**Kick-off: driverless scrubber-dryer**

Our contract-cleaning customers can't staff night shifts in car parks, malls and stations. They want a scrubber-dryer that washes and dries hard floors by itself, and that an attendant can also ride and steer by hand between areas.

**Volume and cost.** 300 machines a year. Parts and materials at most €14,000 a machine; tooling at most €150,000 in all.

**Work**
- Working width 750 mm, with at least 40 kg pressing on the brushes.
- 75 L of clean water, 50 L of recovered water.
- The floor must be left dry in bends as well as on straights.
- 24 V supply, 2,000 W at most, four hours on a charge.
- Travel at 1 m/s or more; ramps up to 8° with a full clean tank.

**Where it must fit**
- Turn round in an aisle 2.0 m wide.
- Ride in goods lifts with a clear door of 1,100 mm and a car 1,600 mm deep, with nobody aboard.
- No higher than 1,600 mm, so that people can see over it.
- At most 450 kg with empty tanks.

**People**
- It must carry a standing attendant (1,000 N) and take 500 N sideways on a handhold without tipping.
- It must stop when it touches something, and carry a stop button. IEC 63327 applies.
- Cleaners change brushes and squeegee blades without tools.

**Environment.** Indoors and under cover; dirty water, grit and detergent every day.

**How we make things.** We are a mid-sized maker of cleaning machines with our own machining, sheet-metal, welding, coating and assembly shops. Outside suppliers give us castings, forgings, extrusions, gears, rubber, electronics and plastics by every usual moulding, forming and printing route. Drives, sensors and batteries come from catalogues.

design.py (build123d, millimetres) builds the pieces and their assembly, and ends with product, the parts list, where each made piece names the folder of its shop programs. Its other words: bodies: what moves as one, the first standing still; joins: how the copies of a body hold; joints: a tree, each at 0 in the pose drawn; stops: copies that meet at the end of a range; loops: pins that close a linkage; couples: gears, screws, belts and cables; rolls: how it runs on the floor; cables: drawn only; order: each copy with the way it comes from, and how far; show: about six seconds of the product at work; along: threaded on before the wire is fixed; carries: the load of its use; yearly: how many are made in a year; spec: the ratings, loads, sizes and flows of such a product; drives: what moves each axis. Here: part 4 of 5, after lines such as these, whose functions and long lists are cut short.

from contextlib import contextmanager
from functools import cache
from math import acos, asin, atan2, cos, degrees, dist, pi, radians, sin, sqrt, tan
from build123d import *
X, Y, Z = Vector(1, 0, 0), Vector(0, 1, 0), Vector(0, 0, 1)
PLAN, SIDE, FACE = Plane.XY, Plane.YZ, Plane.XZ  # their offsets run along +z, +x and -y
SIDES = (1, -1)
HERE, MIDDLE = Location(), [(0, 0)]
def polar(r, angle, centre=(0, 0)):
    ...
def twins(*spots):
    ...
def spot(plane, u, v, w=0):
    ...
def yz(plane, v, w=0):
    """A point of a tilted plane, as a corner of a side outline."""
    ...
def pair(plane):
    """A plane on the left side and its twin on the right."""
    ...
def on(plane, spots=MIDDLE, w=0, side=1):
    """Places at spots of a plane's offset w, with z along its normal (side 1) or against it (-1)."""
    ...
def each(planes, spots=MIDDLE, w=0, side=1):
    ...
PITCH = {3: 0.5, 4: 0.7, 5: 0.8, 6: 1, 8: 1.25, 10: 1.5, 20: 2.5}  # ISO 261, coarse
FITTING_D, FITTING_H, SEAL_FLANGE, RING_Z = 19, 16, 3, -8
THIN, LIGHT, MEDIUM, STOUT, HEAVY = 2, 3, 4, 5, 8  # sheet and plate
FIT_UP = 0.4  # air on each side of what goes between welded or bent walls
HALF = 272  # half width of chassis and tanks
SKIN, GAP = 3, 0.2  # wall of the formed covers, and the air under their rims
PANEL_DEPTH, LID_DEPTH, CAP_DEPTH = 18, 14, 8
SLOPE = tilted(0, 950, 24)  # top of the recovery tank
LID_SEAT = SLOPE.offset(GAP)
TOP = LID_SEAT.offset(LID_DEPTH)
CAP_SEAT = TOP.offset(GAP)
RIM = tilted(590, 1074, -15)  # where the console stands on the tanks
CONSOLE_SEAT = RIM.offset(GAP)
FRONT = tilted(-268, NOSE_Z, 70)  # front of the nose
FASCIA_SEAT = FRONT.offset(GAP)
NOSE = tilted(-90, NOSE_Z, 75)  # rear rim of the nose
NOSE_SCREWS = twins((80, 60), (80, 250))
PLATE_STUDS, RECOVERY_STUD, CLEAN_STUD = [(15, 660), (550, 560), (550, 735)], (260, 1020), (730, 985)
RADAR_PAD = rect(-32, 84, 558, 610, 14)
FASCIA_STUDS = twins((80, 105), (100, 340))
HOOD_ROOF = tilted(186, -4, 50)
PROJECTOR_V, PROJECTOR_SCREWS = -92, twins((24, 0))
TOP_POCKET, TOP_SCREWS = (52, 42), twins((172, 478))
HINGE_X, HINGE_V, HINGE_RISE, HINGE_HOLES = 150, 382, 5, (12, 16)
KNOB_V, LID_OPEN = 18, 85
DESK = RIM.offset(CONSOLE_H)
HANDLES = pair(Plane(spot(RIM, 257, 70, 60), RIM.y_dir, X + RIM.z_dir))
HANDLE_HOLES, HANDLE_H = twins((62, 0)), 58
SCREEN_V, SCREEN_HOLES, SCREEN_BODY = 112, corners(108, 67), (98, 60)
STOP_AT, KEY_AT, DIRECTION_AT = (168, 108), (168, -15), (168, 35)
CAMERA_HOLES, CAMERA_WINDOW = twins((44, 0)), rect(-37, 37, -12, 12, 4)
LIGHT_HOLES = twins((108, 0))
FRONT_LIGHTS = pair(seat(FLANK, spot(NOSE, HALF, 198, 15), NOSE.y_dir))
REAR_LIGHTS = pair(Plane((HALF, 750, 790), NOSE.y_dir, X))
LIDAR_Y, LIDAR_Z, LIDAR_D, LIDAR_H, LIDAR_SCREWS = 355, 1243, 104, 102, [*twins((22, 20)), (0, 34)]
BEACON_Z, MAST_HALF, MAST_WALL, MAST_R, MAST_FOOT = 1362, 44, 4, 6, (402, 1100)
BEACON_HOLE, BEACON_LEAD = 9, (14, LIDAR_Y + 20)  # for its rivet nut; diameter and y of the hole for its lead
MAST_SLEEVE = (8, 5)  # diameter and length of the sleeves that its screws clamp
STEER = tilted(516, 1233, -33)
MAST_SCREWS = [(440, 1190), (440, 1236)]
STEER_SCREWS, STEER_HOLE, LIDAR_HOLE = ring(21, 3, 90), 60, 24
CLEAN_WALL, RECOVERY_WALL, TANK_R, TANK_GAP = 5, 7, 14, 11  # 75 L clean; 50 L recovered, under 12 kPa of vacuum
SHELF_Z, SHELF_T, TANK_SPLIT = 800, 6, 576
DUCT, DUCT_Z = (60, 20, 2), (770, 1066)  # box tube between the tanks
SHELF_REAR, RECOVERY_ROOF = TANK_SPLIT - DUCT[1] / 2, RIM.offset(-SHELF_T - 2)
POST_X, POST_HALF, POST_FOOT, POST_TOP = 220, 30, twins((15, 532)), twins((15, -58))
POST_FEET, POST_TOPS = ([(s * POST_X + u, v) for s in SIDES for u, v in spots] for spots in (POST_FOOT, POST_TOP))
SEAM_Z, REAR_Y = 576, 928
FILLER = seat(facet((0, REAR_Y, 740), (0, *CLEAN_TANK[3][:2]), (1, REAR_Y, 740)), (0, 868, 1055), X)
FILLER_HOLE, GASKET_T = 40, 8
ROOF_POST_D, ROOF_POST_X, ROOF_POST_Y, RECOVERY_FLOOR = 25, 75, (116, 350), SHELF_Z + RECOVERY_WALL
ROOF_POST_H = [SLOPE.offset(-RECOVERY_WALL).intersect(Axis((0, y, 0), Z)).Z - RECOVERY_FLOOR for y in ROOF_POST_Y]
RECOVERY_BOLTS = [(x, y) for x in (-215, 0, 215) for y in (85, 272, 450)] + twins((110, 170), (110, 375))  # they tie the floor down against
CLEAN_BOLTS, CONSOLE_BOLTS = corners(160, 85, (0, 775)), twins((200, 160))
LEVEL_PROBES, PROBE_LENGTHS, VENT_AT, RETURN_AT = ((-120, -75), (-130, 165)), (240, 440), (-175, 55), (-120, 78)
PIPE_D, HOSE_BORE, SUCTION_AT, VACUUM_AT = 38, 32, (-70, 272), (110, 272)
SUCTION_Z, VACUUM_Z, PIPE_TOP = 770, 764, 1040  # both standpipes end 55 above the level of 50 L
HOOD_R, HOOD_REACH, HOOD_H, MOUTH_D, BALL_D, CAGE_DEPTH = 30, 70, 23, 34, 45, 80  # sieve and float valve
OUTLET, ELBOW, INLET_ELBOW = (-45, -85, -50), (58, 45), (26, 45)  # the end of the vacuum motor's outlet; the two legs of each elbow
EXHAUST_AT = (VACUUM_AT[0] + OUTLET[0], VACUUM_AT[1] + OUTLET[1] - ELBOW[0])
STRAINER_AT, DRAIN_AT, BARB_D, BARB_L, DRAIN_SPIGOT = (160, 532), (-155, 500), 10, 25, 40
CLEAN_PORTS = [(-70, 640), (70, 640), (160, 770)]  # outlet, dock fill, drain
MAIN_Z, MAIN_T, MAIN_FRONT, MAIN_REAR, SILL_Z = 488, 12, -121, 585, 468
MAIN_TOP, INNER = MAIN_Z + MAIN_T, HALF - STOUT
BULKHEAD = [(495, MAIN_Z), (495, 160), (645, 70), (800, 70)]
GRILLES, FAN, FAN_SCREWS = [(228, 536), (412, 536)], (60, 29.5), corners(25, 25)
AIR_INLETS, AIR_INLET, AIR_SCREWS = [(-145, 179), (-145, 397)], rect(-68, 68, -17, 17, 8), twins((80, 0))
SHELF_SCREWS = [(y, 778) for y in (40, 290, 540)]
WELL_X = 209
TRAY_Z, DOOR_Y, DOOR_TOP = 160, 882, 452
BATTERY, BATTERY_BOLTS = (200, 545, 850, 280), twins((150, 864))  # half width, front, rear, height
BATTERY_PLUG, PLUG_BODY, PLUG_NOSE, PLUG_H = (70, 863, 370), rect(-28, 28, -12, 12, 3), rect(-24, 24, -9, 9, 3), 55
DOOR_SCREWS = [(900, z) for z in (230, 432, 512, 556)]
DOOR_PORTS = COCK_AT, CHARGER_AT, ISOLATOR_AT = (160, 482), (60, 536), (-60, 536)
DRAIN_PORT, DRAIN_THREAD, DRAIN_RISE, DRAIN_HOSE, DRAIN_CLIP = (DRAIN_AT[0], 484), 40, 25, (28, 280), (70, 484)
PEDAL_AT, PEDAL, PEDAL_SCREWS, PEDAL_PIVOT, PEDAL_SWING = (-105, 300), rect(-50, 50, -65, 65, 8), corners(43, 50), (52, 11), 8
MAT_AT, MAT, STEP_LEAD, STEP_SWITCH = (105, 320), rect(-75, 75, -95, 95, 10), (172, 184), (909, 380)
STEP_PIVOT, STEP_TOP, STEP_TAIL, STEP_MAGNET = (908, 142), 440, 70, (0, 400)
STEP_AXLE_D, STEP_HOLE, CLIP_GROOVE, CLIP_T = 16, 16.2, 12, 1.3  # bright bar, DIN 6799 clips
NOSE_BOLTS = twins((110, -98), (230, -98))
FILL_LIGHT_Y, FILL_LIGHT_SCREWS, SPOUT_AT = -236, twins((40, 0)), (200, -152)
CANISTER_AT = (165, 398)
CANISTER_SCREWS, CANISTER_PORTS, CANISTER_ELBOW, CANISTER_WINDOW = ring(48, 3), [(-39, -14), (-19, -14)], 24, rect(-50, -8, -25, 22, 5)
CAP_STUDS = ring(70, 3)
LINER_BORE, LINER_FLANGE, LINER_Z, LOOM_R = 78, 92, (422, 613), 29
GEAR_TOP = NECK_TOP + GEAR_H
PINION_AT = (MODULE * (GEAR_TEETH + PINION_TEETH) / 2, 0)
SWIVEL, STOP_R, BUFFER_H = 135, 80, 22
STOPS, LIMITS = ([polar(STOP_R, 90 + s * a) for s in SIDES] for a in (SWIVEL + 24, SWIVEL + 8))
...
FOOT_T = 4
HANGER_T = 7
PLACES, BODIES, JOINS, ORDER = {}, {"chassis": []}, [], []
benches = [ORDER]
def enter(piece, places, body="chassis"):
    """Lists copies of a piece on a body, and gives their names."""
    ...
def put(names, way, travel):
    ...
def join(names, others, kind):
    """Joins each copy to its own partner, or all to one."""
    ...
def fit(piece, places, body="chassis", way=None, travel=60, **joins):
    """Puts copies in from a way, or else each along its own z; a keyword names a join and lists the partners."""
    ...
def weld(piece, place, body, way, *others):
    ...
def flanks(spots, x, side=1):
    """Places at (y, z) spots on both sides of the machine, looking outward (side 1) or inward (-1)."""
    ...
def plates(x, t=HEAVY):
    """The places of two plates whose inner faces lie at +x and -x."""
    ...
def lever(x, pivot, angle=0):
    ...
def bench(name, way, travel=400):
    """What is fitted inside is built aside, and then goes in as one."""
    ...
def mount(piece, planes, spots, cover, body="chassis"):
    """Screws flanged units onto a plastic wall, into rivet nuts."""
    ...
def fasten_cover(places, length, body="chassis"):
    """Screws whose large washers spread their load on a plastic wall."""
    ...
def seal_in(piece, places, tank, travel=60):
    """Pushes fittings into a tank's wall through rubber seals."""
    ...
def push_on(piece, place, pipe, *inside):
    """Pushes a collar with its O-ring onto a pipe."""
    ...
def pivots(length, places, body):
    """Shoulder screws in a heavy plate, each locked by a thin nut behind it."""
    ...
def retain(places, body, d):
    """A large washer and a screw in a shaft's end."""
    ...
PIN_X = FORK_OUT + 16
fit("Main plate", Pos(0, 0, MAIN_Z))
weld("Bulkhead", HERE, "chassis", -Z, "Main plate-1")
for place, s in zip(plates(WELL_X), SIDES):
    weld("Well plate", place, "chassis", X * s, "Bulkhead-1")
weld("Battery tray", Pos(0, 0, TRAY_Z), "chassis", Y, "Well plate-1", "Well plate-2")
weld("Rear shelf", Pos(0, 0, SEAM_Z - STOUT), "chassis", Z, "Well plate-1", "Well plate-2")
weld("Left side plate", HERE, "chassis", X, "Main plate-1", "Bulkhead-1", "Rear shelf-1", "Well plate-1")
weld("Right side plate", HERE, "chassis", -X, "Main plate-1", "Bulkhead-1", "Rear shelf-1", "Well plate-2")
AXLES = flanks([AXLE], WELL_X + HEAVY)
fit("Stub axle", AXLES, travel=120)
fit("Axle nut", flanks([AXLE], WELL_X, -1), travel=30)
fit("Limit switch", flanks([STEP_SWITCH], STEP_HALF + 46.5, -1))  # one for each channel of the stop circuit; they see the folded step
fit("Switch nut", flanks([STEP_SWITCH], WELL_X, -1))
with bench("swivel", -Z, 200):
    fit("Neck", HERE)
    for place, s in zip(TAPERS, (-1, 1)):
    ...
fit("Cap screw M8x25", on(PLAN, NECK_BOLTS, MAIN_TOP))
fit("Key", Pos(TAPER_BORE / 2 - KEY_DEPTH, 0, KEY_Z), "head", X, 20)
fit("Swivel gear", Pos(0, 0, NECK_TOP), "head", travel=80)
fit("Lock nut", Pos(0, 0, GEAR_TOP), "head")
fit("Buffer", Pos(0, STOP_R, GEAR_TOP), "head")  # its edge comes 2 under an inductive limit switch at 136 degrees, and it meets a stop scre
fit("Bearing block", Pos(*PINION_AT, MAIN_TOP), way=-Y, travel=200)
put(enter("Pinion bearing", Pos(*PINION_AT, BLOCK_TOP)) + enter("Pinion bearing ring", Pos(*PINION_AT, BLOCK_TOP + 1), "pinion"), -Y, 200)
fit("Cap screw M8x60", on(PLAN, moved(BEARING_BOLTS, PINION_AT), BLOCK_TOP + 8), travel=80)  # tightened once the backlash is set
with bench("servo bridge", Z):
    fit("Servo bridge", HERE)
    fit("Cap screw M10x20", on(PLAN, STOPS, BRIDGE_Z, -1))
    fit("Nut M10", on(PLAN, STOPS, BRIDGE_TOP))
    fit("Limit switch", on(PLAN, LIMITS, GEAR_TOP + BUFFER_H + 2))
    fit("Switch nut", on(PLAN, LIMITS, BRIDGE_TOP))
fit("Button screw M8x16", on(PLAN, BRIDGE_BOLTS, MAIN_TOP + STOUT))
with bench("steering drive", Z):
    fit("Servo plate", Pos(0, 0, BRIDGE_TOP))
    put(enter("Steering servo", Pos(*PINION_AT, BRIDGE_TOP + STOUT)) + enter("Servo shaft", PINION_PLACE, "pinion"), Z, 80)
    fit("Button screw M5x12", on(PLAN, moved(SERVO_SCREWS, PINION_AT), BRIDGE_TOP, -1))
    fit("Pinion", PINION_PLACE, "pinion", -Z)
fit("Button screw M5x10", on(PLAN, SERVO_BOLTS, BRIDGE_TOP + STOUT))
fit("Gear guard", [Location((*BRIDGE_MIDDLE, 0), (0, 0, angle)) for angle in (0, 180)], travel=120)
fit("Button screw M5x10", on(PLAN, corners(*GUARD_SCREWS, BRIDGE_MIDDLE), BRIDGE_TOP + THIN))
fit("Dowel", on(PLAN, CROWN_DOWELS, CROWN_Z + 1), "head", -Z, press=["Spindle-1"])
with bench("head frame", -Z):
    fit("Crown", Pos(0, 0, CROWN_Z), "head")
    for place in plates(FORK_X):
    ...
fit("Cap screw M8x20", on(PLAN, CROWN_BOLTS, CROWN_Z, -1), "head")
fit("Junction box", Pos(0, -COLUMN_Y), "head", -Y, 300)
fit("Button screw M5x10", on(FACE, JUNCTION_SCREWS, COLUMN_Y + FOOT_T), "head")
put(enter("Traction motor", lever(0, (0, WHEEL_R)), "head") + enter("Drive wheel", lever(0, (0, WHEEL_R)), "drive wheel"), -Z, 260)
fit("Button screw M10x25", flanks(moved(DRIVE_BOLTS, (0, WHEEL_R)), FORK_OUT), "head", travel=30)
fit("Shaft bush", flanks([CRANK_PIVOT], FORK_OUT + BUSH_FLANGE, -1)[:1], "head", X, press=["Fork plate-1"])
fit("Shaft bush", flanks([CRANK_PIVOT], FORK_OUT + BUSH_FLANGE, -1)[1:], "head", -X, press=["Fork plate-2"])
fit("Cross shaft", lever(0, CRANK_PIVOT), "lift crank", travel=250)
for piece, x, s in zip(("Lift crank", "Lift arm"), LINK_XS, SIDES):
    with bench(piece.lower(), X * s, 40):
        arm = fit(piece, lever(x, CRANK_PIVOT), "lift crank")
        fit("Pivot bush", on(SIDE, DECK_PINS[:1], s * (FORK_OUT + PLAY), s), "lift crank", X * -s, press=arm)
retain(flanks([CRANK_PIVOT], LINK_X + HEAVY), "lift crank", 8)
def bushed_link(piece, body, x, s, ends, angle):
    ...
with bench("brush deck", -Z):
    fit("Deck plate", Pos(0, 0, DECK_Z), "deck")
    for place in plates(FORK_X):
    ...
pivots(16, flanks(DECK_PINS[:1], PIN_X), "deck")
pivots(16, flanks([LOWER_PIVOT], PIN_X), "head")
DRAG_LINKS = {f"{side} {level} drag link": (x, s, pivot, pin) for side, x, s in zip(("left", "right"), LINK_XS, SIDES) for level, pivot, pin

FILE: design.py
with bench("squeegee", -Z):
    fit("Squeegee carrier", Pos(0, 0, BEAM_Z[1]), "squeegee")
    weld("Hose spigot", Pos(*PORT_AT, CARRIER_TOP), "squeegee", Z, "Squeegee carrier-1")
    for place in plates(FORK_X):
        weld("Squeegee lug", place, "squeegee", Z, "Squeegee carrier-1")
    fit("Eye bolt", Pos(*EYE_AT, CARRIER_TOP), "squeegee")
    fit("Nut M6", on(PLAN, [EYE_AT], BEAM_Z[1], -1), "squeegee")
    fit("Hose cuff", Pos(*PORT_AT, CARRIER_TOP + SPIGOT_H), "squeegee", press=["Hose spigot-1"])
    with bench("blades", -Z, 100):
        fit("Squeegee beam", HERE, "squeegee")
        tips = [radial(a + 90, polar(BEAM_R, a, BEAM_CENTRE)).offset(-TIP_T / 2) for a in (90.5 - BEAM_ANGLE, 89.5 + BEAM_ANGLE)]
        fit("Tip block", tips, "squeegee", -Z, glue=["Squeegee beam-1"])
        for piece, way in (("Front blade", -Y), ("Front strap", -Y), ("Rear blade", Y), ("Rear strap", Y)):
            fit(piece, HERE, "squeegee", way)
        fit("Thumb screw", each(STRAP_SEATS, [(0, STRAP_Z)], BEAM_REAR + BLADE_T + THIN), "squeegee")
        fit("Thumb screw", each(STRAP_SEATS, [(0, STRAP_Z)], BEAM_FRONT - BLADE_T - THIN - 0.07, -1), "squeegee")
        fit("Castor arm", CASTOR_ARMS, "squeegee")
        fit("Button screw M6x16", each(CASTOR_ARMS, ARM_SCREWS, BEAM_Z[1] + MEDIUM), "squeegee")
        for side, foot in zip(("left", "right"), CASTORS):
            with bench(f"{side} castor", -Z, 40):
                wheel = enter("Castor wheel", Pos(foot) * lever(0, CASTOR_AXLE), f"{side} trail wheel")
                put(enter("Castor stem", Pos(foot), "squeegee") + enter("Castor fork", Pos(foot), f"{side} castor") + wheel, Z, 60)
                fit("Thin nut M10", Pos(foot.X, foot.Y, CASTOR_Z - 5), "squeegee")
            fit("Thin nut M10", Pos(foot.X, foot.Y, CASTOR_Z + MEDIUM), "squeegee")
        fit("Guide wheel", on(PLAN, ROLLERS[:1], BEAM_Z[1] + PLAY), "right tip roller")
        fit("Guide wheel", on(PLAN, ROLLERS[1:], BEAM_Z[1] + PLAY), "left tip roller")
        fit("Shoulder screw 10x25", on(PLAN, ROLLERS, BEAM_Z[1] + 25), "squeegee")
    fit("Ball knob", on(PLAN, KNOBS, CARRIER_TOP), "squeegee")
    for body, (x, s, pivot, pin) in DRAG_LINKS.items():
        bushed_link("Drag link", body, x, s, [pivot, pin], -DRAG_ANGLE)
    pivots(16, flanks(DRAG_PINS, PIN_X), "squeegee")
pivots(16, flanks(DRAG_PIVOTS, PIN_X), "head")

# 6. Head cover, actuators, head sensors and bumper
with bench("head cover", [Z * 50, Y * -600]):
    fit("Head cover", COVER_SEAT, "head")
    fit("Cover pillar", on(PLAN, COVER_POSTS, HEAD_TOP), "head", -Z)
    fasten_cover(on(PLAN, COVER_POSTS, HEAD_TOP + COVER_H), 16, "head")
    fit("Pilot lamp", COVER_RAMP, "head")
    fit("Panel nut", on(COVER_RAMP, w=-SKIN, side=-1), "head")
fit("Button screw M6x16", on(PLAN, COVER_POSTS, HEAD_Z, -1), "head", travel=180)
RAM_ANGLE = degrees(atan2(RAM_PIN[1] - RAM_FOOT[1], RAM_PIN[0] - RAM_FOOT[0]))
put(enter("Deck actuator", lever(RAM_X, RAM_FOOT, RAM_ANGLE), "deck actuator") + enter("Deck actuator rod", lever(RAM_X, RAM_PIN, RAM_ANGLE), "deck rod"), X, 100)
fit("Shoulder screw 10x25", on(SIDE, [RAM_FOOT], FORK_OUT + RAM_BOSS[1] + 25), "head")
fit("Shoulder screw 10x25", on(SIDE, [RAM_PIN], LINK_X + HEAVY + 25), "lift crank")
BOOM_PIN = polar(BOOM_RAM, BOOM_TILT, BOOM_FOOT)
put(enter("Squeegee actuator", lever(0, BOOM_FOOT, BOOM_TILT), "head") + enter("Squeegee actuator rod", lever(0, BOOM_PIN, BOOM_TILT), "squeegee rod"), [BOOM.z_dir * -54, X * 60, Y * 80, X * 200], 0)
fit("Pivot bush", flanks([BOOM_FOOT], 12), "head", -BOOM.z_dir, 40)
fit("Pulley", lever(0, PULLEY_AT), "pulley", -Z)
fit("Shoulder screw 10x60", on(SIDE, [BOOM_FOOT, BOOM_REST, PULLEY_AT], -BOOM_HALF, -1), "head", travel=80)
fit("Nut M8", on(SIDE, [BOOM_FOOT, BOOM_REST, PULLEY_AT], BOOM_HALF), "head", travel=20)

fit("Scanner", SCANNER, "head")
fit("Button screw M4x10", flanks([yz(SCANNER, *p) for p in SCANNER_SCREWS], SENSOR_HALF), "head")
fit("Work lamp", pair(Plane((SENSOR_HALF, *LAMP_AT), -Y, X)), "head")
fit("Nut M8", flanks([LAMP_AT], SENSOR_HALF - LIGHT, -1), "head", travel=14)
with bench("bumper", [Z * 2, Y * -500]):
    fit("Bumper band", Pos(*HEAD_CENTRE), "head")
    for place in BAND_RIMS:
        weld("Band rim", place, "head", Z, "Bumper band-1")  # from above only
    fit("Apron", Pos(*HEAD_CENTRE), "head", -Y, glue=["Bumper band-1"])
    BUMPERS = fit("Bumper", [Location((*HEAD_CENTRE, 0), (0, 0, a)) for a in BUMPER_ANGLES], "head", -Y, glue=["Apron-1"])
    fit("Air switch", each([radial(a, HEAD_CENTRE) for a in BUMPER_ANGLES], [(0, BUMPER_PORT[1])], BAND_R - 0.2, -1), "head", travel=20, glue=BUMPERS)  # its nipple is cemented in
fit("Thumb screw", each(BAND_RIMS, RIM_SCREWS, STOUT), "head")

# 7. Electronics box and equipment bay
with bench("electronics box", Z):
    fit("Box base", HERE)
    for y, ports, s in zip(BOX_Y, BOX_PORTS, SIDES):
        fit("Grommet", on(FACE, [(x, BOX_PORT_Z) for x in ports], -y, s), press=["Box base-1"])
for units, z in ((BOXED, MAIN_TOP + THIN), (LOOSE, MAIN_TOP)):
    for name, unit in units.items():
        fit(name, Pos(*unit[:2], z), travel=320)
    fit("Button screw M5x12", on(PLAN, [p for unit in units.values() for p in feet(unit)], z + FOOT_T))
BOARD_SEAT = Plane((*BOARD_AT, MAIN_TOP + THIN + BOARD_RISE))
fit("Board pillar", on(BOARD_SEAT, BOARD_HOLES, -BOARD_RISE))
fit("Control board", BOARD_SEAT, travel=320)
fit("Cap screw M3x6", on(BOARD_SEAT, BOARD_HOLES, BOARD_T))
for piece, spots in (("Left box side", BOX_LID_SCREWS[:2]), ("Box side", BOX_LID_SCREWS[2:])):
    side = fit(piece, Pos(*BOX_MIDDLE), travel=320)
    fit("Rivet nut", on(PLAN, spots, BOX_TOP + THIN), crimp=side)
fit("Button screw M5x10", on(PLAN, BOX_SCREWS, MAIN_TOP + THIN))
fit("Fan", flanks(GRILLES[:1], INNER, -1), way=Z, travel=320)
fit("Button screw M4x12", flanks(moved(FAN_SCREWS, GRILLES[0]), HALF))
fit("Air filter", on(PLAN, AIR_INLETS, MAIN_Z, -1), travel=20)
fit("Button screw M5x12", each(on(PLAN, AIR_INLETS, MAIN_Z, -1), AIR_SCREWS, FOOT_T), way=[Z * -40, X * -500])
fit("Port grommet", on(PLAN, [MAIN_PORT], MAIN_TOP), press=["Main plate-1"])
fit("Box cover", Pos(0, 0, BOX_TOP + THIN), way=-X, travel=560)
fit("Button screw M4x12", on(PLAN, BOX_LID_SCREWS, BOX_TOP + 2 * THIN))
CANISTER_SEAT = Plane(on(FACE, [CANISTER_AT], -BULKHEAD[0][0])[0])
fit("Mesh filter", CANISTER_SEAT, travel=40)
fit("Button screw M6x12", on(CANISTER_SEAT, CANISTER_SCREWS, -STOUT, -1), way=[Y * 60, X * -100, Y * 450])

# 8. Tanks
with bench("clean tank", Z):
    tank = fit("Clean tank", HERE)
    fit("Tank insert", CLEAN_INSERTS, weld=tank)
    fit("Lamp insert", LAMP_INSERTS, weld=tank)
    seal_in("Tank fitting", on(PLAN, CLEAN_PORTS[:-1], SEAM_Z, -1) + on(RIM, [VENT_AT]), tank)
    seal_in("Return fitting", on(RIM, [RETURN_AT]), tank)
    seal_in("Drain fitting", on(PLAN, CLEAN_PORTS[-1:], SEAM_Z, -1), tank)
    seal_in("Clean level sensor", on(RIM, LEVEL_PROBES[1:]), tank, PROBE_LENGTHS[1] + 20)
    fit("Filler cap", FILLER, press=tank)
    CLEAN_SOCKETS = fit("Stud socket", flanks([CLEAN_STUD], HALF), press=tank)
    fit("Light bar", REAR_LIGHTS)
    fit("Button screw M4x12", each(REAR_LIGHTS, LIGHT_HOLES, 3))
fit("Button screw M8x16", on(PLAN, CLEAN_BOLTS, SEAM_Z - STOUT, -1))
UNDER_SHELF = PLAN.offset(SHELF_Z - SHELF_T)
INLET_WAY = Vector(*SUCTION_AT).normalized()
INLET = Plane((*SUCTION_AT, SUCTION_Z), Z.cross(INLET_WAY), INLET_WAY)
with bench("recovery tank", Z):
    tank = fit("Recovery tank", HERE)
    # The posts go in through the hatch, wedge under the sloping roof, and are hot-gas welded to roof and floor
    front, rear = (on(PLAN, twins((ROOF_POST_X, y)), RECOVERY_FLOOR) for y in ROOF_POST_Y)
    tilt = {"at": (0, ROOF_POST_Y[1] + ROOF_POST_D / 2, RECOVERY_FLOOR + ROOF_POST_H[1] / 2), "axis": -X, "angle": 35}
    for place in rear:
        fit("Rear roof post", place, way=[Z * -15, Y * -200, Vector(0, *polar(400, 90 - tilt["angle"]))], weld=tank)
        benches[-1][-1]["turn"] = tilt
    fit("Front roof post", front, way=[Y * 110, Z * 400], weld=tank)
    fit("Tank insert", RECOVERY_INSERTS, weld=tank)
    fit("Drain spigot", on(PLAN, [DRAIN_AT], SHELF_Z, -1), weld=tank)  # spin-welded under the floor, so the tank runs dry
    seal_in("Strainer", on(PLAN, [STRAINER_AT], SHELF_Z, -1), tank, 120)
    seal_in("Recovery level sensor", on(RECOVERY_ROOF, LEVEL_PROBES[:1]), tank, PROBE_LENGTHS[0] + 20)
    RECOVERY_SOCKETS = fit("Stud socket", flanks([RECOVERY_STUD], HALF), press=tank)
    seals = fit("Grommet", on(PLAN, [SUCTION_AT, VACUUM_AT], SHELF_Z + RECOVERY_WALL), travel=320, press=tank)
    push_on("Sieve", Pos(*SUCTION_AT, PIPE_TOP), fit("Suction pipe", Pos(*SUCTION_AT, SUCTION_Z), travel=350, press=seals[:1]))
    ball = enter("Float ball", Pos(*VACUUM_AT) * Pos(-HOOD_REACH, 0, PIPE_TOP - CAGE_DEPTH + THIN + BALL_D / 2), "float")
    push_on("Float valve", Pos(*VACUUM_AT, PIPE_TOP), fit("Vacuum pipe", Pos(*VACUUM_AT, VACUUM_Z), travel=350, press=seals[1:]), *ball)
    with bench("tank shelf", -Z):
        fit("Tank shelf", HERE)
        weld("Cable duct", Pos(0, TANK_SPLIT, DUCT_Z[0]), "chassis", Y, "Tank shelf-1")
    fit("Button screw M8x16", on(UNDER_SHELF, RECOVERY_BOLTS, side=-1))
    fit("Console post", [Pos(s * POST_X, 0) for s in SIDES], way=Y, travel=100)
    fasten_cover(on(UNDER_SHELF, POST_FEET, -SHELF_T, -1), 12)  # the washers keep the tips off the tank
    motor, cord = (enter(piece, on(UNDER_SHELF, [VACUUM_AT])) for piece in ("Vacuum motor", "Vacuum motor ring"))
    put(motor + cord, -Z, 60)
    join(["Vacuum pipe-1", *motor], cord, "press")
    fit("Exhaust elbow", UNDER_SHELF.location * Pos(*VACUUM_AT) * Pos(*OUTLET), way=-Y, travel=15, press=motor)
    fit("Inlet elbow", INLET, way=-Z, press=["Suction pipe-1"])
    fit("Filter bank", on(UNDER_SHELF, [FILTER_AT]), way=-Z)
    fit("Button screw M5x12", on(UNDER_SHELF, moved(VACUUM_SCREWS, VACUUM_AT) + moved(FILTER_SCREWS, FILTER_AT), -HANGER_T, -1))
fit("Button screw M5x12", flanks(SHELF_SCREWS, HALF))

# 9. Battery, its door and the step
fit("Battery", Pos(0, 0, TRAY_Z + HEAVY), way=Y, travel=420)
fit("Button screw M8x16", on(PLAN, BATTERY_BOLTS, TRAY_Z + HEAVY + 8))
fit("Battery plug", Pos(*BATTERY_PLUG), way=[Z * 26, Y * 100], press=["Battery-1"])
DOOR_SEATS = on(FACE, DOOR_PORTS, -DOOR_Y - THIN, -1)
with bench("service panel", Y, 120):
    fit("Service panel", HERE)
    for piece, place in zip(("Drain cock", "Charging socket", "Isolator"), DOOR_SEATS):
        fit(piece, place)
    fit("Panel nut", on(DOOR_PLANE, DOOR_PORTS))
    drain, holder = on(DOOR_PLANE, [DRAIN_PORT, DRAIN_CLIP], -THIN, -1)
    fit("Drain elbow", drain)
    fit("Drain nut", on(DOOR_PLANE, [DRAIN_PORT]))
    fit("Hose holder", holder * Pos(14, 0))
    fit("Button screw M4x12", holder * Pos(0, 0, LIGHT))
    fit("Nut M4", on(DOOR_PLANE, [DRAIN_CLIP]))
    fit("Drain hose", drain * lever(0, (0, DRAIN_RISE)), travel=300, press=["Drain elbow-1"], clamp=["Hose holder-1"])
with bench("battery door", Y, 120):
    fit("Battery door", HERE)
    fit("Step magnet", on(DOOR_PLANE, [STEP_MAGNET], -THIN, -1))
    fit("Nut M6", on(DOOR_PLANE, [STEP_MAGNET]))
fit("Button screw M5x10", flanks(DOOR_SCREWS, WELL_X - FIT_UP - THIN, -1), travel=15)
with bench("step", Y, 100):
    fit("Step", HERE, "step")
    fit("Step mat", on(TREAD, [MAT_AT]), "step", glue=["Step-1"])
    fit("Lead grommet", on(TREAD, [STEP_LEAD]), "step", press=["Step-1"])
    put(enter("Pedal base", on(TREAD, [PEDAL_AT]), "step") + enter("Pedal", on(TREAD, [PEDAL_AT]), "pedal"), -Y, 60)
    fit("Button screw M4x10", on(TREAD, moved(PEDAL_SCREWS, PEDAL_AT), FOOT_T), "step")
fit("Step spacer", flanks([STEP_PIVOT], STEP_HALF + 0.05), "step", Y)
fit("Step axle", lever(0, STEP_PIVOT), "step", X, 500)
fit("E clip", [lever(x, STEP_PIVOT, 180) for x in (CLIP_X + 0.05, -CLIP_X - CLIP_T - 0.05)], "step", Y, 30, snap=["Step axle-1"])

# 10. Rear wheels
for k, (axle, body) in enumerate(zip(AXLES, ("left wheel", "right wheel"))):
    hub = Plane(axle * Pos(0, 0, AXLE_COLLAR))
    with bench(body, hub.z_dir, 100):
        wheel = fit("Rear wheel", hub, body)
        for w, s in ((0, -1), (REAR_HUB - 15, 1)):
            outer, inner = enter("Wheel bearing outer", hub.offset(w), body), enter("Wheel bearing inner", hub.offset(w))
            put(outer + inner, hub.z_dir * s, 40)
            join(outer, wheel, "press")
            join(inner, [f"Stub axle-{k + 1}"], "press")
            if s < 0:
                fit("Wheel spacer", hub.offset(15))
        sockets = fit("Stud socket", on(hub, CAP_STUDS, WHEEL_WEB), body, press=wheel)
    retain(on(hub, w=REAR_HUB), "chassis", 8)
    with bench(f"{body} cap", hub.z_dir, 40):
        cap = fit("Wheel cap", hub.offset(WHEEL_CAP_Z), body)
        fit("Ball stud", on(hub, CAP_STUDS, WHEEL_WEB), body, -hub.z_dir, glue=cap, snap=sockets)

# 11. Console, lid, mast and steering wheel
with bench("console frame", RIM.z_dir):
    fit("Console frame", RIM)
    for place in plates(MAST_CHEEK_X, STOUT):
        weld("Mast cheek", place, "chassis", Z, "Console frame-1")
    weld("Steering plate", STEER.offset(STEER_WEB), "chassis", STEER.z_dir, "Mast cheek-1", "Mast cheek-2")
    put(enter("Steering sender", STEER.offset(STEER_WEB)) + enter("Steering shaft", STEER, "steering wheel"), [STEER.z_dir * -45, STEER.y_dir * -200], 0)
    fit("Button screw M5x16", on(STEER, STEER_SCREWS, STEER_WEB + HEAVY))
    for wing in HANDLES:
        fit("Clinch nut", on(wing, HANDLE_HOLES, -SKIN - STOUT, -1), way=[wing.z_dir * -10, RIM.y_dir * 300], press=["Console frame-1"])
fit("Button screw M6x12", on(RIM, POST_TOPS, STOUT))
fit("Button screw M8x16", on(RIM, CONSOLE_BOLTS, STOUT))
with bench("console", [RIM.z_dir * 2, Z * 300]):
    fit("Console", CONSOLE_SEAT)
    mount("Touch screen", on(DESK, [(0, SCREEN_V)]), SCREEN_HOLES, "Console-1")
    fit("Stop button", on(DESK, [STOP_AT]))
    fit("Key switch", on(DESK, [KEY_AT]))
    fit("Direction switch", on(DESK, [DIRECTION_AT]))
    fit("Panel nut", on(DESK, [STOP_AT, KEY_AT, DIRECTION_AT], -SKIN, -1))
    fit("Rivet nut", on(SLOPE, TOP_SCREWS), crimp=["Console-1"])
fit("Handle", HANDLES[0])
fit("Cap screw M6x20", on(HANDLES[0], HANDLE_HOLES, 8), travel=80)
fasten_cover(on(HANDLES[1], HANDLE_HOLES), 16)
HINGES = on(TOP, twins((HINGE_X, HINGE_V)))
with bench("top cover", [SLOPE.z_dir * 16, SLOPE.y_dir * -200, Z * 300]):
    fit("Top cover", LID_SEAT)
    fit("Hinge backing", TOP.offset(-SKIN - LIGHT), way=-SLOPE.z_dir, glue=["Top cover-1"])  # elastic adhesive, as under the lid
    fit("Hinge nut", on(TOP, hinge_holes(1), -SKIN - LIGHT, -1), press=["Hinge backing-1"])
fit("Button screw M4x12", on(LID_SEAT, TOP_SCREWS, SKIN + 0.1))
with bench("lid", SLOPE.z_dir, 100):
    fit("Lid", LID_SEAT, "lid")
    fit("Lid liner", TOP.offset(-SKIN - LIGHT), "lid", -SLOPE.z_dir, glue=["Lid-1"])
    fit("Hinge nut", on(TOP, hinge_holes(-1), -SKIN - LIGHT, -1), "lid", press=["Lid liner-1"])
    fit("Rivet nut", on(TOP, [(0, KNOB_V)]), "lid", crimp=["Lid-1"])
    fit("Lid knob", on(TOP, [(0, KNOB_V)]), "lid")
    fit("Lid gasket", TOP.offset(-SKIN - LIGHT - GASKET_T), "lid", -SLOPE.z_dir, glue=["Lid liner-1"])
for place in HINGES:
    put(enter("Hinge base", place) + enter("Hinge leaf", place, "lid"), SLOPE.z_dir, 40)
fit("Button screw M4x12", on(TOP, hinge_holes(1), 3))
fit("Button screw M4x12", on(TOP, hinge_holes(-1), 3), "lid")
with bench("mast", [STEER.z_dir * 6, Z * 300]):
    fit("Mast", HERE)
    fit("Lidar", Pos(0, LIDAR_Y, LIDAR_Z), way=-Y, travel=120)
    fit("Button screw M4x10", on(PLAN, moved(LIDAR_SCREWS, (0, LIDAR_Y)), LIDAR_Z - MAST_WALL, -1), travel=150)
    fit("Beacon nut", Pos(0, LIDAR_Y, BEACON_Z), crimp=["Mast-1"])
    fit("Beacon", Pos(0, LIDAR_Y, BEACON_Z))
fit("Mast sleeve", flanks(MAST_SCREWS, MAST_HALF - MAST_SLEEVE[1]))
fit("Button screw M5x10", flanks(MAST_SCREWS, MAST_HALF))
fit("Steering wheel", STEER, "steering wheel")
retain(on(STEER, w=30), "steering wheel", 6)

# 12. Nose and side panels
with bench("nose", -Y):
    fit("Nose frame", HERE)
    fit("Clinch nut", on(FRONT, NOSE_SCREWS, -SKIN - LIGHT, -1) + on(PLAN, NOSE_BOLTS, MAIN_TOP + LIGHT), travel=10, press=["Nose frame-1"])
    fit("Fill light", Pos(0, FILL_LIGHT_Y, NOSE_FLOOR[1]), way=-Z)
    fit("Button screw M4x10", on(PLAN, moved(FILL_LIGHT_SCREWS, (0, FILL_LIGHT_Y)), NOSE_FLOOR[1] + LIGHT), travel=15)
    fit("Fill spout", on(PLAN, [SPOUT_AT], NOSE_FLOOR[1], -1))
    fit("Panel nut", on(PLAN, [SPOUT_AT], NOSE_FLOOR[1] + LIGHT))
    fit("Nose", NOSE, travel=300)
    fasten_cover(on(FRONT, NOSE_SCREWS), 12)
    mount("Depth camera", NOSE_EYES, CAMERA_HOLES, "Nose-1")
    mount("Light bar", FRONT_LIGHTS, LIGHT_HOLES, "Nose-1")
    sockets = fit("Stud socket", on(FRONT, FASCIA_STUDS), press=["Nose-1"])
    with bench("nose cap", TOP.z_dir, 60):
        fit("Nose cap", CAP_SEAT, glue=["Nose-1"])
        fit("Projector", on(CAP_SEAT, [(0, PROJECTOR_V)], CAP_DEPTH))
        fit("Button screw M4x10", on(CAP_SEAT, moved(PROJECTOR_SCREWS, (0, PROJECTOR_V)), CAP_DEPTH - SKIN, -1))
fit("Button screw M6x20", on(PLAN, NOSE_BOLTS, MAIN_Z, -1), travel=25)
with bench("fascia", FRONT.z_dir, 100):
    fit("Fascia", FASCIA_SEAT)
    with bench("camera hood", -FRONT.z_dir, 60):
        fit("Camera hood", FASCIA_SEAT, glue=["Fascia-1"])
        mount("Depth camera", [FASCIA_SEAT.location * HOOD_ROOF.location], CAMERA_HOLES, "Camera hood-1")
    fit("Ball stud", on(FRONT, FASCIA_STUDS), way=-FRONT.z_dir, glue=["Fascia-1"], snap=sockets)
RADAR_AT = [(RADAR_PAD[0][k] + RADAR_PAD[2][k]) / 2 for k in (0, 1)]
for k, (side, s) in enumerate(zip(("Left", "Right"), SIDES)):
    sockets = fit("Stud socket", on(SIDE, PLATE_STUDS, s * HALF, s), press=[f"{side} side plate-1"])
    with bench(f"{side.lower()} panel", X * s, 60):
        panel = fit(f"{side} panel", Plane((s * (HALF + GAP), 0, 0), Y * s, X * s))
        fit("Ball stud", on(SIDE, [*PLATE_STUDS, RECOVERY_STUD, CLEAN_STUD], s * HALF, s), way=X * -s, glue=panel, snap=[*sockets, RECOVERY_SOCKETS[k], CLEAN_SOCKETS[k]])
        fit("Radar", on(SIDE, [RADAR_AT], s * (HALF + STUD_H + 7), s), way=X * -s, glue=panel)


# ---------------------------------------------------------------- cables and hoses
# Plugs, lugs, ties, hose clips and the rope's two crimped eyes are left out

WIRE, PLUS, SIGNAL, WATER = "black rubber", "#b5302c rubber", "#55575a rubber", "#9fb7c9 plastic"


def cable(d, finish, *way):
    """A cable along corners, bent to 3.2 diameters; a body's name stands before the corners that it carries."""
    body, points, bodies, through = "chassis", [], [], []
    for item in way:
        if isinstance(item, str):
            body = item
        else:
            points.append(Vector(item))
            bodies.append(body)
    heads = [(q - p).normalized() for p, q in zip(points, points[1:])]
    legs = list(zip([heads[0], *heads], [*heads, heads[-1]]))
    turns = rounded([(p, 3.2 * d * (a.dot(b) < 0.995)) for p, (a, b) in zip(points, legs)])
    for body, (start, middle, end), (a, b) in zip(bodies, turns, legs):
        through += [[body, start, a]] if middle is None else [[body, start, a], [body, end, b]]
    return {"d": d, "finish": finish, "through": through}


def plug(name, dx=0, dy=0):
    """The terminal on top of a unit in the equipment bay."""
    x, y, _, _, height = (BOXED | LOOSE)[name]
    return x + dx, y + dy, MAIN_TOP + height + (THIN + 4) * (name in BOXED)


def rising(point, z):
    return [point, (*point[:2], z)]


def jumper(d, finish, a, b, z):
    """A lead that arches from one terminal to another."""
    return cable(d, finish, *rising(a, z), *rising(b, z)[::-1])


def header(name, dx=0):
    """A socket of the control board."""
    return BOARD_AT[0] + HEADERS[name][0] + dx, BOARD_AT[1] + HEADERS[name][1], BOARD_SEAT.origin.Z + 2


def out(start, wall, port, dx, dz):
    """From a terminal in the box out through a grommet of its front (0) or rear (1) wall."""
    x, z, s = BOX_PORTS[wall][port] + dx, BOX_PORT_Z + dz, 2 * wall - 1
    return [*rising(start, z), (x, BOX_Y[wall] - 22 * s, z), (x, BOX_Y[wall] + 26 * s, z)]


def riser(x, z=1105):
    """Up through the duct into the console."""
    return [(x, TANK_SPLIT, 612), (x, TANK_SPLIT, z)]


def bore(angle, top):
    """From the crest of a loose loop down through the spindle's liner, beside the suction hose."""
    x, y = polar(LOOM_R, angle)
    return [(x, y, top), "head", (x, y, 385)]


def loop(start, dx, dz, angle, top):
    """Out of the box's front wall, round the steering servo and down the spindle."""
    x, z = BOX_PORTS[0][1] + dx, BOX_PORT_Z + dz
    return [*rising(start, z), (x, BOX_Y[0] + 40, z), (x, 50, z), (x - 12, -112, top), *bore(angle, top)]


def socket(k):
    """A socket of the junction box: six in front, then three behind."""
    return spot(FACE, *(FRONT_SOCKETS + REAR_SOCKETS)[k], COLUMN_Y + (JUNCTION_DEPTH if k < len(FRONT_SOCKETS) else -6))


def pole(at, side):
    """One of the two terminals behind a unit in the service panel."""
    return spot(DOOR_PLANE, at[0] + 5 * side, at[1] - 5 * side, 28)


def drop(port, z, to):
    """Down from a fitting under a tank."""
    return rising((*port, z - FITTING_H), to)


CANISTER_BARBS = [spot(CANISTER_SEAT, u, v + 8 + BARB_L, -CANISTER_ELBOW) for u, v in CANISTER_PORTS]
PLUG_PLUS, PLUG_MINUS = (Vector(BATTERY_PLUG) + (x, 0, PLUG_H) for x in (-13, 13))
NOZZLE_BARBS = [(*polar(NOZZLE_REACH, a, p), HOSE_Z) for p, a in zip(NOZZLES, NOZZLE_ANGLES)]
HOOD_EYE = Plane(FASCIA_SEAT.location * HOOD_ROOF.location)
CABLES = [
    # Supply
    cable(9, PLUS, PLUG_PLUS, PLUG_PLUS + Z * 70, (-10, 800, 510), (-55, 800, 531), pole(ISOLATOR_AT, 1)),
    cable(9, PLUS, pole(ISOLATOR_AT, -1), (-65, 790, 541), (-196, 640, 559), (-196, 590, 559), *rising(plug("Main fuse", 14, 10), 559)[::-1]),
    jumper(9, PLUS, plug("Main fuse", -14), plug("Contactor", -16), 595),
    cable(9, PLUS, *rising(plug("Contactor", 16), 625), (-150, 452, 625), (100, 452, 625), (158, 480, 610), (158, 438, 582), *rising(plug("Brush driver", -2, 25), 582)[::-1]),
    cable(9, WIRE, PLUG_MINUS, PLUG_MINUS + Z * 70, (108, 700, 510), (108, 600, 552), (108, 540, 574), (146, 470, 574), *rising(plug("Brush driver", -13, 25), 574)[::-1]),
    *[jumper(9, finish, plug("Brush driver", dx, -25), plug("Servo driver", dx, 25), 582) for finish, dx in ((PLUS, -2), (WIRE, -13))],
    cable(9, PLUS, pole(CHARGER_AT, -1), (55, 760, 541), (-120, 680, 548), (-185, 620, 559), (-185, 575, 559), *rising(plug("Main fuse", 14, -12), 559)[::-1]),
    cable(9, WIRE, pole(CHARGER_AT, 1), (65, 760, 531), (119, 690, 522), (119, 600, 552), (119, 545, 570), (157, 472, 571), *rising(plug("Brush driver", -3, 38), 571)[::-1]),
    cable(7, PLUS, *rising(plug("Main fuse", -14, -22), 584), (-258, 470, 584), (-258, 120, 584), *rising(plug("Key relay", -12), 584)[::-1]),
    cable(5, PLUS, *out(header("supply", 5), 0, 0, -12, 9), *rising(plug("Key relay", 2), BOX_PORT_Z + 9)[::-1]),
    cable(5, PLUS, *out(plug("Converter", -8), 0, 0, -7, 13), *rising(plug("Key relay", 12), BOX_PORT_Z + 13)[::-1]),
    cable(3, WIRE, *out(plug("Converter", -4, 10), 0, 0, -6, 4), *rising(plug("Key relay", 6, 10), BOX_PORT_Z + 4)[::-1]),  # the key relay's coil returns to the converter's minus terminal
    jumper(5, WIRE, header("supply"), plug("Brush driver", -13), 592),
    # In the box
    jumper(5, WIRE, plug("Converter", 0, 10), plug("Brush driver", -13, 10), 560),
    jumper(3, SIGNAL, plug("Computer", 10, 70), plug("Safety relay", -10, 10), 570),  # watchdog
    *[cable(3, WIRE, *rising(header("fans", 1 + s), 600), (s * 205, 262, 600), (s * 226, 250, 552), (s * (INNER - FAN[1]), 244, 550)) for s in SIDES],
    jumper(5, WIRE, plug("Converter", 8), plug("Computer", 10, 30), 574),
    jumper(4, SIGNAL, header("can"), plug("Computer", 10, -20), 574),
    jumper(4, SIGNAL, header("can", 6), plug("Servo driver", -12), 566),
    jumper(4, SIGNAL, plug("Servo driver", 12, 35), plug("Brush driver", 12, -35), 564),
    jumper(4, SIGNAL, header("safety"), plug("Safety relay", -10), 556),
    cable(4, WIRE, *out(plug("Safety relay", 10, -10), 1, 1, -12, 8), *rising(plug("Contactor", 0, -14), 586)[::-1]),
    # Equipment bay
    *[cable(4, WIRE, *out(header(name), 1, 1, dx, dz), *rising(plug(name, 15), BOX_PORT_Z + dz)[::-1]) for name, dx, dz in (("Solution pump", -12, -7), ("Water valve", -5, -12), ("Doser", 4, -12), ("Recycling pump", 12, -7))],
    cable(8, WIRE, *rising(plug("Brush driver", 9, 25), 572), (167, 460, 572), (150, 460, 660), (VACUUM_AT[0], VACUUM_AT[1] + 46, 660)),  # vacuum motor, 2 x 2.5 mm2

    *[cable(d, finish, *out(plug("Servo driver", dx, -22), 0, 2, dx, 0)[:-1], (130 + dx, 118, BOX_PORT_Z), (130 + dx, 112, 700), (PINION_AT[0] + dx, 90, 747), (PINION_AT[0] + dx, 42, 747)) for d, finish, dx in ((9, WIRE, -5), (6, SIGNAL, 6))],  # steering: 3 x 2.5 mm2; brake and encoder
    *[cable(3, SIGNAL, *out(header("limits", 3 * k), 0, 0, 10 + 4 * k, 4), (-120, -70, 664 + 8 * k), *rising((*p, GEAR_TOP + BUFFER_H + 47), 664 + 8 * k)[::-1]) for k, p in enumerate(LIMITS)],
    # Through the swivel: torsion cables, gripped only at the box and on the fork, 0.8 m apart (170 degrees a metre); their loops give the 8 that full lock asks
    cable(15, WIRE, Z * 6 + plug("Servo driver", 8, 30), *loop(plug("Servo driver", 8, 30), 0, -10, -25, 722)[2:], (64, -7, 290), (64, -7, 201)),  # traction, 3 x 6 mm2
    cable(7, SIGNAL, *loop(plug("Servo driver", 10, 10), 0, 14, 8, 704), (64, 9, 290), (64, 9, 201)),  # its brake and encoder
    cable(8, WIRE, *loop(plug("Brush driver", 10, 10), 13, -1, -58, 738), (70, -30, 320), (70, -30, 236), "deck", (70, -160, LEAD_Z), (70, -195, LEAD_Z), (150, -195, LEAD_Z), (208, -146, LEAD_Z)),  # brushes, 2 x 2.5 mm2 each
    cable(8, WIRE, *loop(plug("Brush driver", 10, -2), -13, -1, -82, 749), (54, -36, 316), (54, -36, 258), (14, -92, 262), "deck", (0, -168, LEAD_Z), (0, -217, LEAD_Z)),
    cable(8, WIRE, *loop(plug("Brush driver", 10, -14), -9, 9, -131, 771), (-62, -34, 320), (-62, -34, 236), "deck", (-66, -160, LEAD_Z), (-66, -195, LEAD_Z), (-150, -195, LEAD_Z), (-208, -146, LEAD_Z)),
    cable(9, WIRE, *loop(header("actuators", 8), 10, 9, -106, 760), (0, -12, 345), (0, -12, 304), socket(7)),  # actuators and lamps
    cable(6, SIGNAL, *out(plug("Computer", -8, -45), 0, 0, 1, 10), (-150, -80, 740), *bore(-154, 740), (0, -40, 385), (0, *yz(SCANNER, 27, 11))),
    cable(4, SIGNAL, *out(plug("Safety relay", -4, 8), 0, 0, 4, -8), (-150, -40, 725), *bore(-171, 725), (-26, -12, 304), socket(8)),  # bumper switches
    # From the junction box
    cable(5, WIRE, "head", socket(2), (0, -150, 315), (RAM_X, -150, 312), "deck actuator", (RAM_X, -92, 312)),
    cable(5, WIRE, "head", socket(6), (26, 20, 304), (16, 60, 350), (0, *yz(BOOM, -8, -70))),
    *[cable(3, WIRE, "head", socket(k), (s * 32, -118, 315), (s * 60, -124, 315), (s * 70, -124, LAMP_AT[1]), (s * 102, -124, LAMP_AT[1]), (s * 102, LAMP_AT[0] + 44, LAMP_AT[1])) for k, s in enumerate(SIDES)],
    *[cable(2, SIGNAL, "head", socket(k) + X * e, (s * 32 + e, -125, 293), (s * 42 + e, -165, 270), (s * 50 + e, -170, 150), (s * 110 + e, -260, 150), spot(radial(a, HEAD_CENTRE), e, BUMPER_PORT[1], BAND_R - 12)) for k, s, a in zip((3, 4), SIDES, BUMPER_ANGLES) for e in (-1.5, 1.5)],
    cable(3, WIRE, "head", socket(5), (0, -120, 293), (-20, -165, 254), (-70, -230, 235), (-70, -325, 205), spot(COVER_RAMP, 0, 0, -36), spot(COVER_RAMP, 0, 0, -16)),
    # Step: the pedal's travel to the board; its idle switch, the mat and the step's switches to the safety relay; the bight behind the door takes the step's swing
    *[
        cable(4, SIGNAL, "step", spot(TREAD, *at), spot(TREAD, *at, -18), spot(TREAD, STEP_LEAD[0] + e, STEP_LEAD[1], -18), "chassis", (STEP_LEAD[0] + e, 866, 186), (176 + e, 866, 262), (204.5, 862, 262 + e), (204.5, 840, 215 + e), (204.5, 538, 215 + e),
              (170, 538 + e, 455), (135 + e, 563, 470), (135 + e, 563, 590), *out(start, 1, 2, dx, 12)[::-1])
        for at, e, start, dx in ((PEDAL_AT, -3, header("rider"), -9), (MAT_AT, 3, plug("Safety relay", 10, 10), 9))
    ],
    *[cable(3, SIGNAL, (s * (STEP_HALF + 46.5), *STEP_SWITCH), (s * 260, *STEP_SWITCH), (s * 235, 606, 460), (135 + s * 9, 606, 460), (135 + s * 9, 560, 470), (135 + s * 9, 560, 600), *out(plug("Safety relay", 4 + s * 2), 1, 1, 8 + s * 2, 4)[::-1]) for s in SIDES],
    # Console and mast
    cable(6, SIGNAL, *out(plug("Computer", -6, 50), 1, 0, 0, 10), (-100, 462, 596), *riser(-8), (-8, 436, 1135), (-8, 436, 1190), (0, LIDAR_Y, 1215), (0, LIDAR_Y, LIDAR_Z)),
    cable(3, WIRE, *out(header("lamps"), 1, 1, -5, 13), *riser(-2), (2, 436, 1135), (0, 424, 1290), (0, 424, BEACON_Z - 7.5), (0, BEACON_LEAD[1] + 8, BEACON_Z - 7.5), (0, BEACON_LEAD[1] - 4, BEACON_Z)),
    cable(4, SIGNAL, *out(header("steering"), 1, 1, 2, 12), *riser(4), (12, 470, 1140), spot(STEER, 8, 0, STEER_WEB - 50)),
    cable(5, SIGNAL, *out(plug("Computer", 6, 50), 1, 0, 10, 4), (-100, 470, 586), *riser(-15, 1100), spot(RIM, -40, SCREEN_V - 30, 35), spot(DESK, -40, SCREEN_V - 30, -28)),
    cable(4, SIGNAL, *out(plug("Safety relay", 0, -10), 1, 1, 10, 9), *riser(11, 1100), spot(RIM, *STOP_AT, 35), spot(DESK, *STOP_AT, -30)),
    cable(4, SIGNAL, *out(header("rider", 6), 1, 1, 13, 2), *riser(17, 1100), spot(RIM, *DIRECTION_AT, 35), spot(DESK, *DIRECTION_AT, -30)),
    cable(4, WIRE, *rising(plug("Key relay", -6, -10), 598), (-250, 120, 598), (-250, 560, 612), *riser(23, 1100), spot(RIM, *KEY_AT, 35), spot(DESK, *KEY_AT, -30)),
    *[cable(3, SIGNAL, *out(header("levels", 3 * k), 1, 1, -6 + 5 * k, 3), *riser(-25 + 4 * k, 1102), spot(RIM, *p, 34), spot(roof, *p, FITTING_H)) for k, (p, roof) in enumerate(zip(LEVEL_PROBES, (RECOVERY_ROOF, RIM)))],
    # Nose and sides
    *[cable(4, SIGNAL, *out(plug("Computer", 4 * k - 4, -56), 0, 0, 6 * k - 9, -3), (6 * k - 179, -60, 640), (x, -110, 760), spot(eye, 0, 0, -45), spot(eye, 0, 0, -20)) for k, (eye, x) in enumerate(zip([*NOSE_EYES, HOOD_EYE], (-40, 120, -150, -60)))],
    cable(3, WIRE, *out(header("nose"), 0, 0, -8, -11), (-178, -40, 640), spot(CAP_SEAT, 0, PROJECTOR_V, -50), spot(CAP_SEAT, 0, PROJECTOR_V, CAP_DEPTH)),
    cable(3, WIRE, *out(header("nose", 1), 0, 0, -4, -12), (-174, -130, 566), *rising((0, FILL_LIGHT_Y, NOSE_FLOOR[1]), 566)[::-1]),
    *[cable(3, WIRE, *out(header("nose", 2 + k), 0, 0, 4 * k, -12), (-170, -100, 660), spot(light, 0, 0, -40), spot(light, 0, 0)) for k, light in enumerate(FRONT_LIGHTS)],
    *[cable(3, SIGNAL, *out(plug("Computer", 12, -50 + 5 * s), 0, 0, -14, 3 * s), (s * 250, 115, 582), (s * 279, 100, 582), (s * 282, RADAR_AT[0] + 42, RADAR_AT[1])) for s in SIDES],
    *[cable(3, WIRE, *out(header("lamps", 3 + s), 1, 1, 3 + 3 * s, -3), (s * 150, 572, 590), (s * 269.8, 590, 578.3), (s * 269.8, 694, 578.3), (s * 275, 706, 582), spot(light, -116, 0, 2)) for s, light in zip(SIDES, REAR_LIGHTS)],
    # Clean water: tank, pump, valve, swivel, manifold, nozzles; the doser adds detergent at the valve
    cable(10, WATER, *drop(CLEAN_PORTS[0], SEAM_Z, 526), (-28, 560, 526), (-32, 497, 526)),
    jumper(8, WATER, plug("Solution pump", 38, -10), plug("Water valve", -8), 584),
    cable(8, WATER, (-94, 535, 524), (-122, 535, 524), (-122, 520, 640), (-122, 60, 640), (-120, 10, 710), *bore(168, 710), (-46, -10, 330), (-46, -16, 264), (-20, -152, 245), "deck", (*MANIFOLD_AT, DECK_TOP + 30)),
    cable(4, WATER, plug("Detergent can", -26), (170, 490, 715), (130, 490, 715), (130, 490, 600), *rising(plug("Doser", -4), 600)[::-1]),
    jumper(4, WATER, plug("Doser", -16), plug("Water valve", 4, 8), 562),
    cable(6, WATER, "deck", (*polar(12, 222, MANIFOLD_AT), HOSE_Z), (*polar(68, NOZZLE_ANGLES[0], NOZZLES[0]), HOSE_Z), NOZZLE_BARBS[0]),
    *[cable(6, WATER, "deck", *[(s * x, y, HOSE_Z) for x, y in ((12, MANIFOLD_AT[1]), (40, MANIFOLD_AT[1]), (76, -221), (132, -221), (165, barb[1]))], barb) for s, barb in zip(SIDES, NOZZLE_BARBS[1:])],
    cable(10, WATER, (*SPOUT_AT, NOSE_FLOOR[1] + 18), (200, -150, 585), (240, -60, 628), (240, 400, 628), (240, 420, 730), (240, 560, 730), (190, 572, 620), (80, 572, 524), *drop(CLEAN_PORTS[1], SEAM_Z, 524)[::-1]),
    # Suction hose, 32 x 38: it stands on the swivel's axis and turns in the cuffs at its ends
    cable(PIPE_D, WIRE, "squeegee", (*PORT_AT, CARRIER_TOP + SPIGOT_H), (*PORT_AT, 184), "head", (-52, 130, 272), (0, 0, 350), "chassis", (0, 0, SUCTION_Z - INLET_ELBOW[0]), spot(INLET, 0, -INLET_ELBOW[0], -INLET_ELBOW[1])),
    # Recycling, hose 10 x 14: strainer, mesh filter, pump, cartridges, and in through the clean tank's roof, so that nothing runs back
    cable(14, WATER, (*STRAINER_AT, SHELF_Z - SEAL_FLANGE - 2 - BARB_L), (*STRAINER_AT, 720), (146, 540, 600), (146, 540, 478), CANISTER_BARBS[1] + Z * 14, CANISTER_BARBS[1]),
    cable(14, WATER, CANISTER_BARBS[0], CANISTER_BARBS[0] + Z * 14, (126, 544, 478), (126, 544, 540), (126, 497, 540)),
    cable(14, WATER, *rising(plug("Recycling pump", 40, 10), 600), (164, 500, 690), (180, FILTER_AT[1], 772), (FILTER_AT[0] + 102, FILTER_AT[1], 772)),
    cable(14, WATER, (FILTER_AT[0] - 102, FILTER_AT[1], 772), (-128, FILTER_AT[1], 772), (-128, 470, 665), (RETURN_AT[0], TANK_SPLIT, 665), (RETURN_AT[0], TANK_SPLIT, 1140), spot(RIM, *RETURN_AT, 66), spot(RIM, *RETURN_AT, FITTING_H)),
    # Drains, the clean tank's vent and overflow, and the vacuum motor's damp exhaust
    cable(PIPE_D, WIRE, *rising((*DRAIN_AT, SHELF_Z - DRAIN_SPIGOT), 535), spot(DOOR_PLANE, *DRAIN_PORT, 70), spot(DOOR_PLANE, *DRAIN_PORT, 34)),
    cable(20, WIRE, *drop(CLEAN_PORTS[2], SEAM_Z, COCK_AT[1]), spot(DOOR_PLANE, *COCK_AT, 20)),
    cable(10, WATER, spot(RIM, *VENT_AT, FITTING_H), spot(RIM, *VENT_AT, 56), (VENT_AT[0], TANK_SPLIT, 1130), (VENT_AT[0], TANK_SPLIT, 760), (-258, TANK_SPLIT, 660), (-258, TANK_SPLIT, 560), (-252, 600, 510), (-252, 600, 300)),
    cable(PIPE_D - 2, WIRE, (*EXHAUST_AT, UNDER_SHELF.origin.Z + OUTLET[2] - ELBOW[1] + 10), (*EXHAUST_AT, MAIN_Z + 2)),
    # The squeegee's lifting rope
    cable(3, "stainless steel", "squeegee rod", (0, *polar(11, BOOM_TILT, BOOM_PIN)), "head", *[(0, *polar(PULLEY_R + 1.2, a, PULLEY_AT)) for a in (55, 20, -15)], "squeegee", (*EYE_AT, CARRIER_TOP + 29)),
]


# ---------------------------------------------------------------- parts list

STEEL, STAINLESS, ALUMINIUM, POM = "mild steel S235", "stainless steel 304", "aluminium 6061-T6", "acetal (POM)"
GREY, BLACK, SILVER, GREY_PLASTIC, BLACK_PLASTIC = "#3b3d45 paint", "#232428 paint", "#c2c3c4 paint", "#3b3d45 plastic", "#1d1e21 plastic"
MADE = [
    ("ABS", GREY, ["Nose", "Lid", "Top cover", "Head cover"]),
    ("ABS", SILVER, ["Fascia", "Nose cap", "Left panel", "Right panel", "Console", "Wheel cap"]),
    ("HDPE", BLACK_PLASTIC, ["Mast"]),
    ("PA12", "#6a6c72 plastic", ["Camera hood"]),
    ("HDPE", GREY_PLASTIC, ["Recovery tank", "Clean tank"]),
    ("PVC", "#2e3036 plastic", ["Bumper"]),
    ("foam", "black rubber", ["Lid gasket"]),
    ("rubber NBR", "#b5302c rubber", ["Front blade", "Rear blade"]),
    ("rubber NBR", "black rubber", ["Skirt", "Tip block", "Apron"]),
    (STEEL, GREY, ["Left side plate", "Right side plate", "Main plate", "Bulkhead", "Well plate", "Battery tray", "Rear shelf", "Tank shelf", "Nose frame", "Battery door", "Step", "Console frame", "Mast cheek", "Steering plate", "Servo bridge", "Servo plate", "Gear guard", "Service panel", "Cable duct", "Console post"]),
    (STEEL, BLACK, ["Crown", "Fork plate", "Front web", "Rear web", "Head plate", "Bumper band", "Band rim", "Boom", "Boom ear", "Sensor bracket"]),
    ("structural steel S355", BLACK, ["Neck", "Actuator boss", "Lift arm", "Lift crank", "Deck link", "Drag link"]),
    ("steel C45", "zinc steel", ["Spindle", "Stub axle"]),
    ("alloy steel 42CrMo4", "zinc steel", ["Swivel gear", "Pinion", "Cross shaft", "Step axle"]),
    (STAINLESS, "stainless steel", ["Deck plate", "Deck lug", "Skirt holder", "Skirt strap", "Front strap", "Rear strap", "Squeegee carrier", "Squeegee lug", "Castor arm", "Hose spigot", "Suction pipe", "Vacuum pipe", "Wheel spacer"]),
    (ALUMINIUM, "aluminium", ["Brush hub", "Bearing block"]),
    (ALUMINIUM, BLACK, ["Squeegee beam"]),
    ("aluminium 5052-H32", "aluminium", ["Box base", "Box side", "Left box side", "Box cover", "Lid liner", "Hinge backing"]),
    (POM, BLACK_PLASTIC, ["Pivot bush", "Shaft bush", "Pulley", "Spindle liner"]),
    ("FR4", "green plastic", ["Control board"]),
    ("HDPE", BLACK_PLASTIC, ["Front roof post", "Rear roof post"]),
]


def threads(d, start, end, spots=MIDDLE, plane=PLAN, male=False, pitch=None):
    return [{"male": male, "d": d, "pitch": pitch or PITCH[d], "from": spot(plane, *p, start), "to": spot(plane, *p, end)} for p in spots]


def buy(name, grams, finish=BLACK_PLASTIC, tapped=(), **more):
    return {"bought": name, "grams": grams, "finish": finish, "threads": list(tapped), **more}


def barrel(depth=30):
    return threads(22, 0, -depth, male=True, pitch=1)


DISC = "disc brush 260, nylon bristles, steel keeper ring"
TRACTION = "traction motor in a wheel 250 x 80, 24 V 850 W, planetary gearbox 30:1, spring brake and encoder"
SERVO = "servo motor 24 V 200 W, planetary gearbox 50:1, brake and multi-turn absolute encoder"
BRUSH_MOTOR = "gear motor 24 V 300 W, planetary gearbox 15:1, sealed output"
ACTUATOR = "linear actuator 24 V 40 W, 2000 N, stroke 75, self-locking, settable end switches and potentiometer"
PUSHER = ACTUATOR + ", push-only nut"
SIEVE, FLOAT = "push-on inlet hood with debris basket for 38 mm pipe", "push-on ball float shut-off with hanging cage and mesh sock for 38 mm pipe"
VACUUM, FLANGE_UNIT = "two-stage bypass vacuum motor 24 V 450 W for wet pick-up, epoxy-coated, inlet socket with O-ring", "flanged ball bearing unit UFL005, bore 25, with set screws"
CASTOR, ACCELERATOR = "stainless swivel castor 50 x 18, polyurethane, M10 stem", "sealed Hall accelerator pedal 5 V with return spring and idle switch"
SENDER = "steer-by-wire encoder 5 V with friction brake"
TAPER, HINGE = "taper roller bearing 32920, 100 x 140 x 25", "torque hinge 40 x 46 with stop, 4.5 N m"
BOUGHT = {
    **{name: {"bought": f"ISO4762 {name.split()[-1]}", "finish": "stainless steel"} for name in PLACES if name.startswith("Cap screw")},
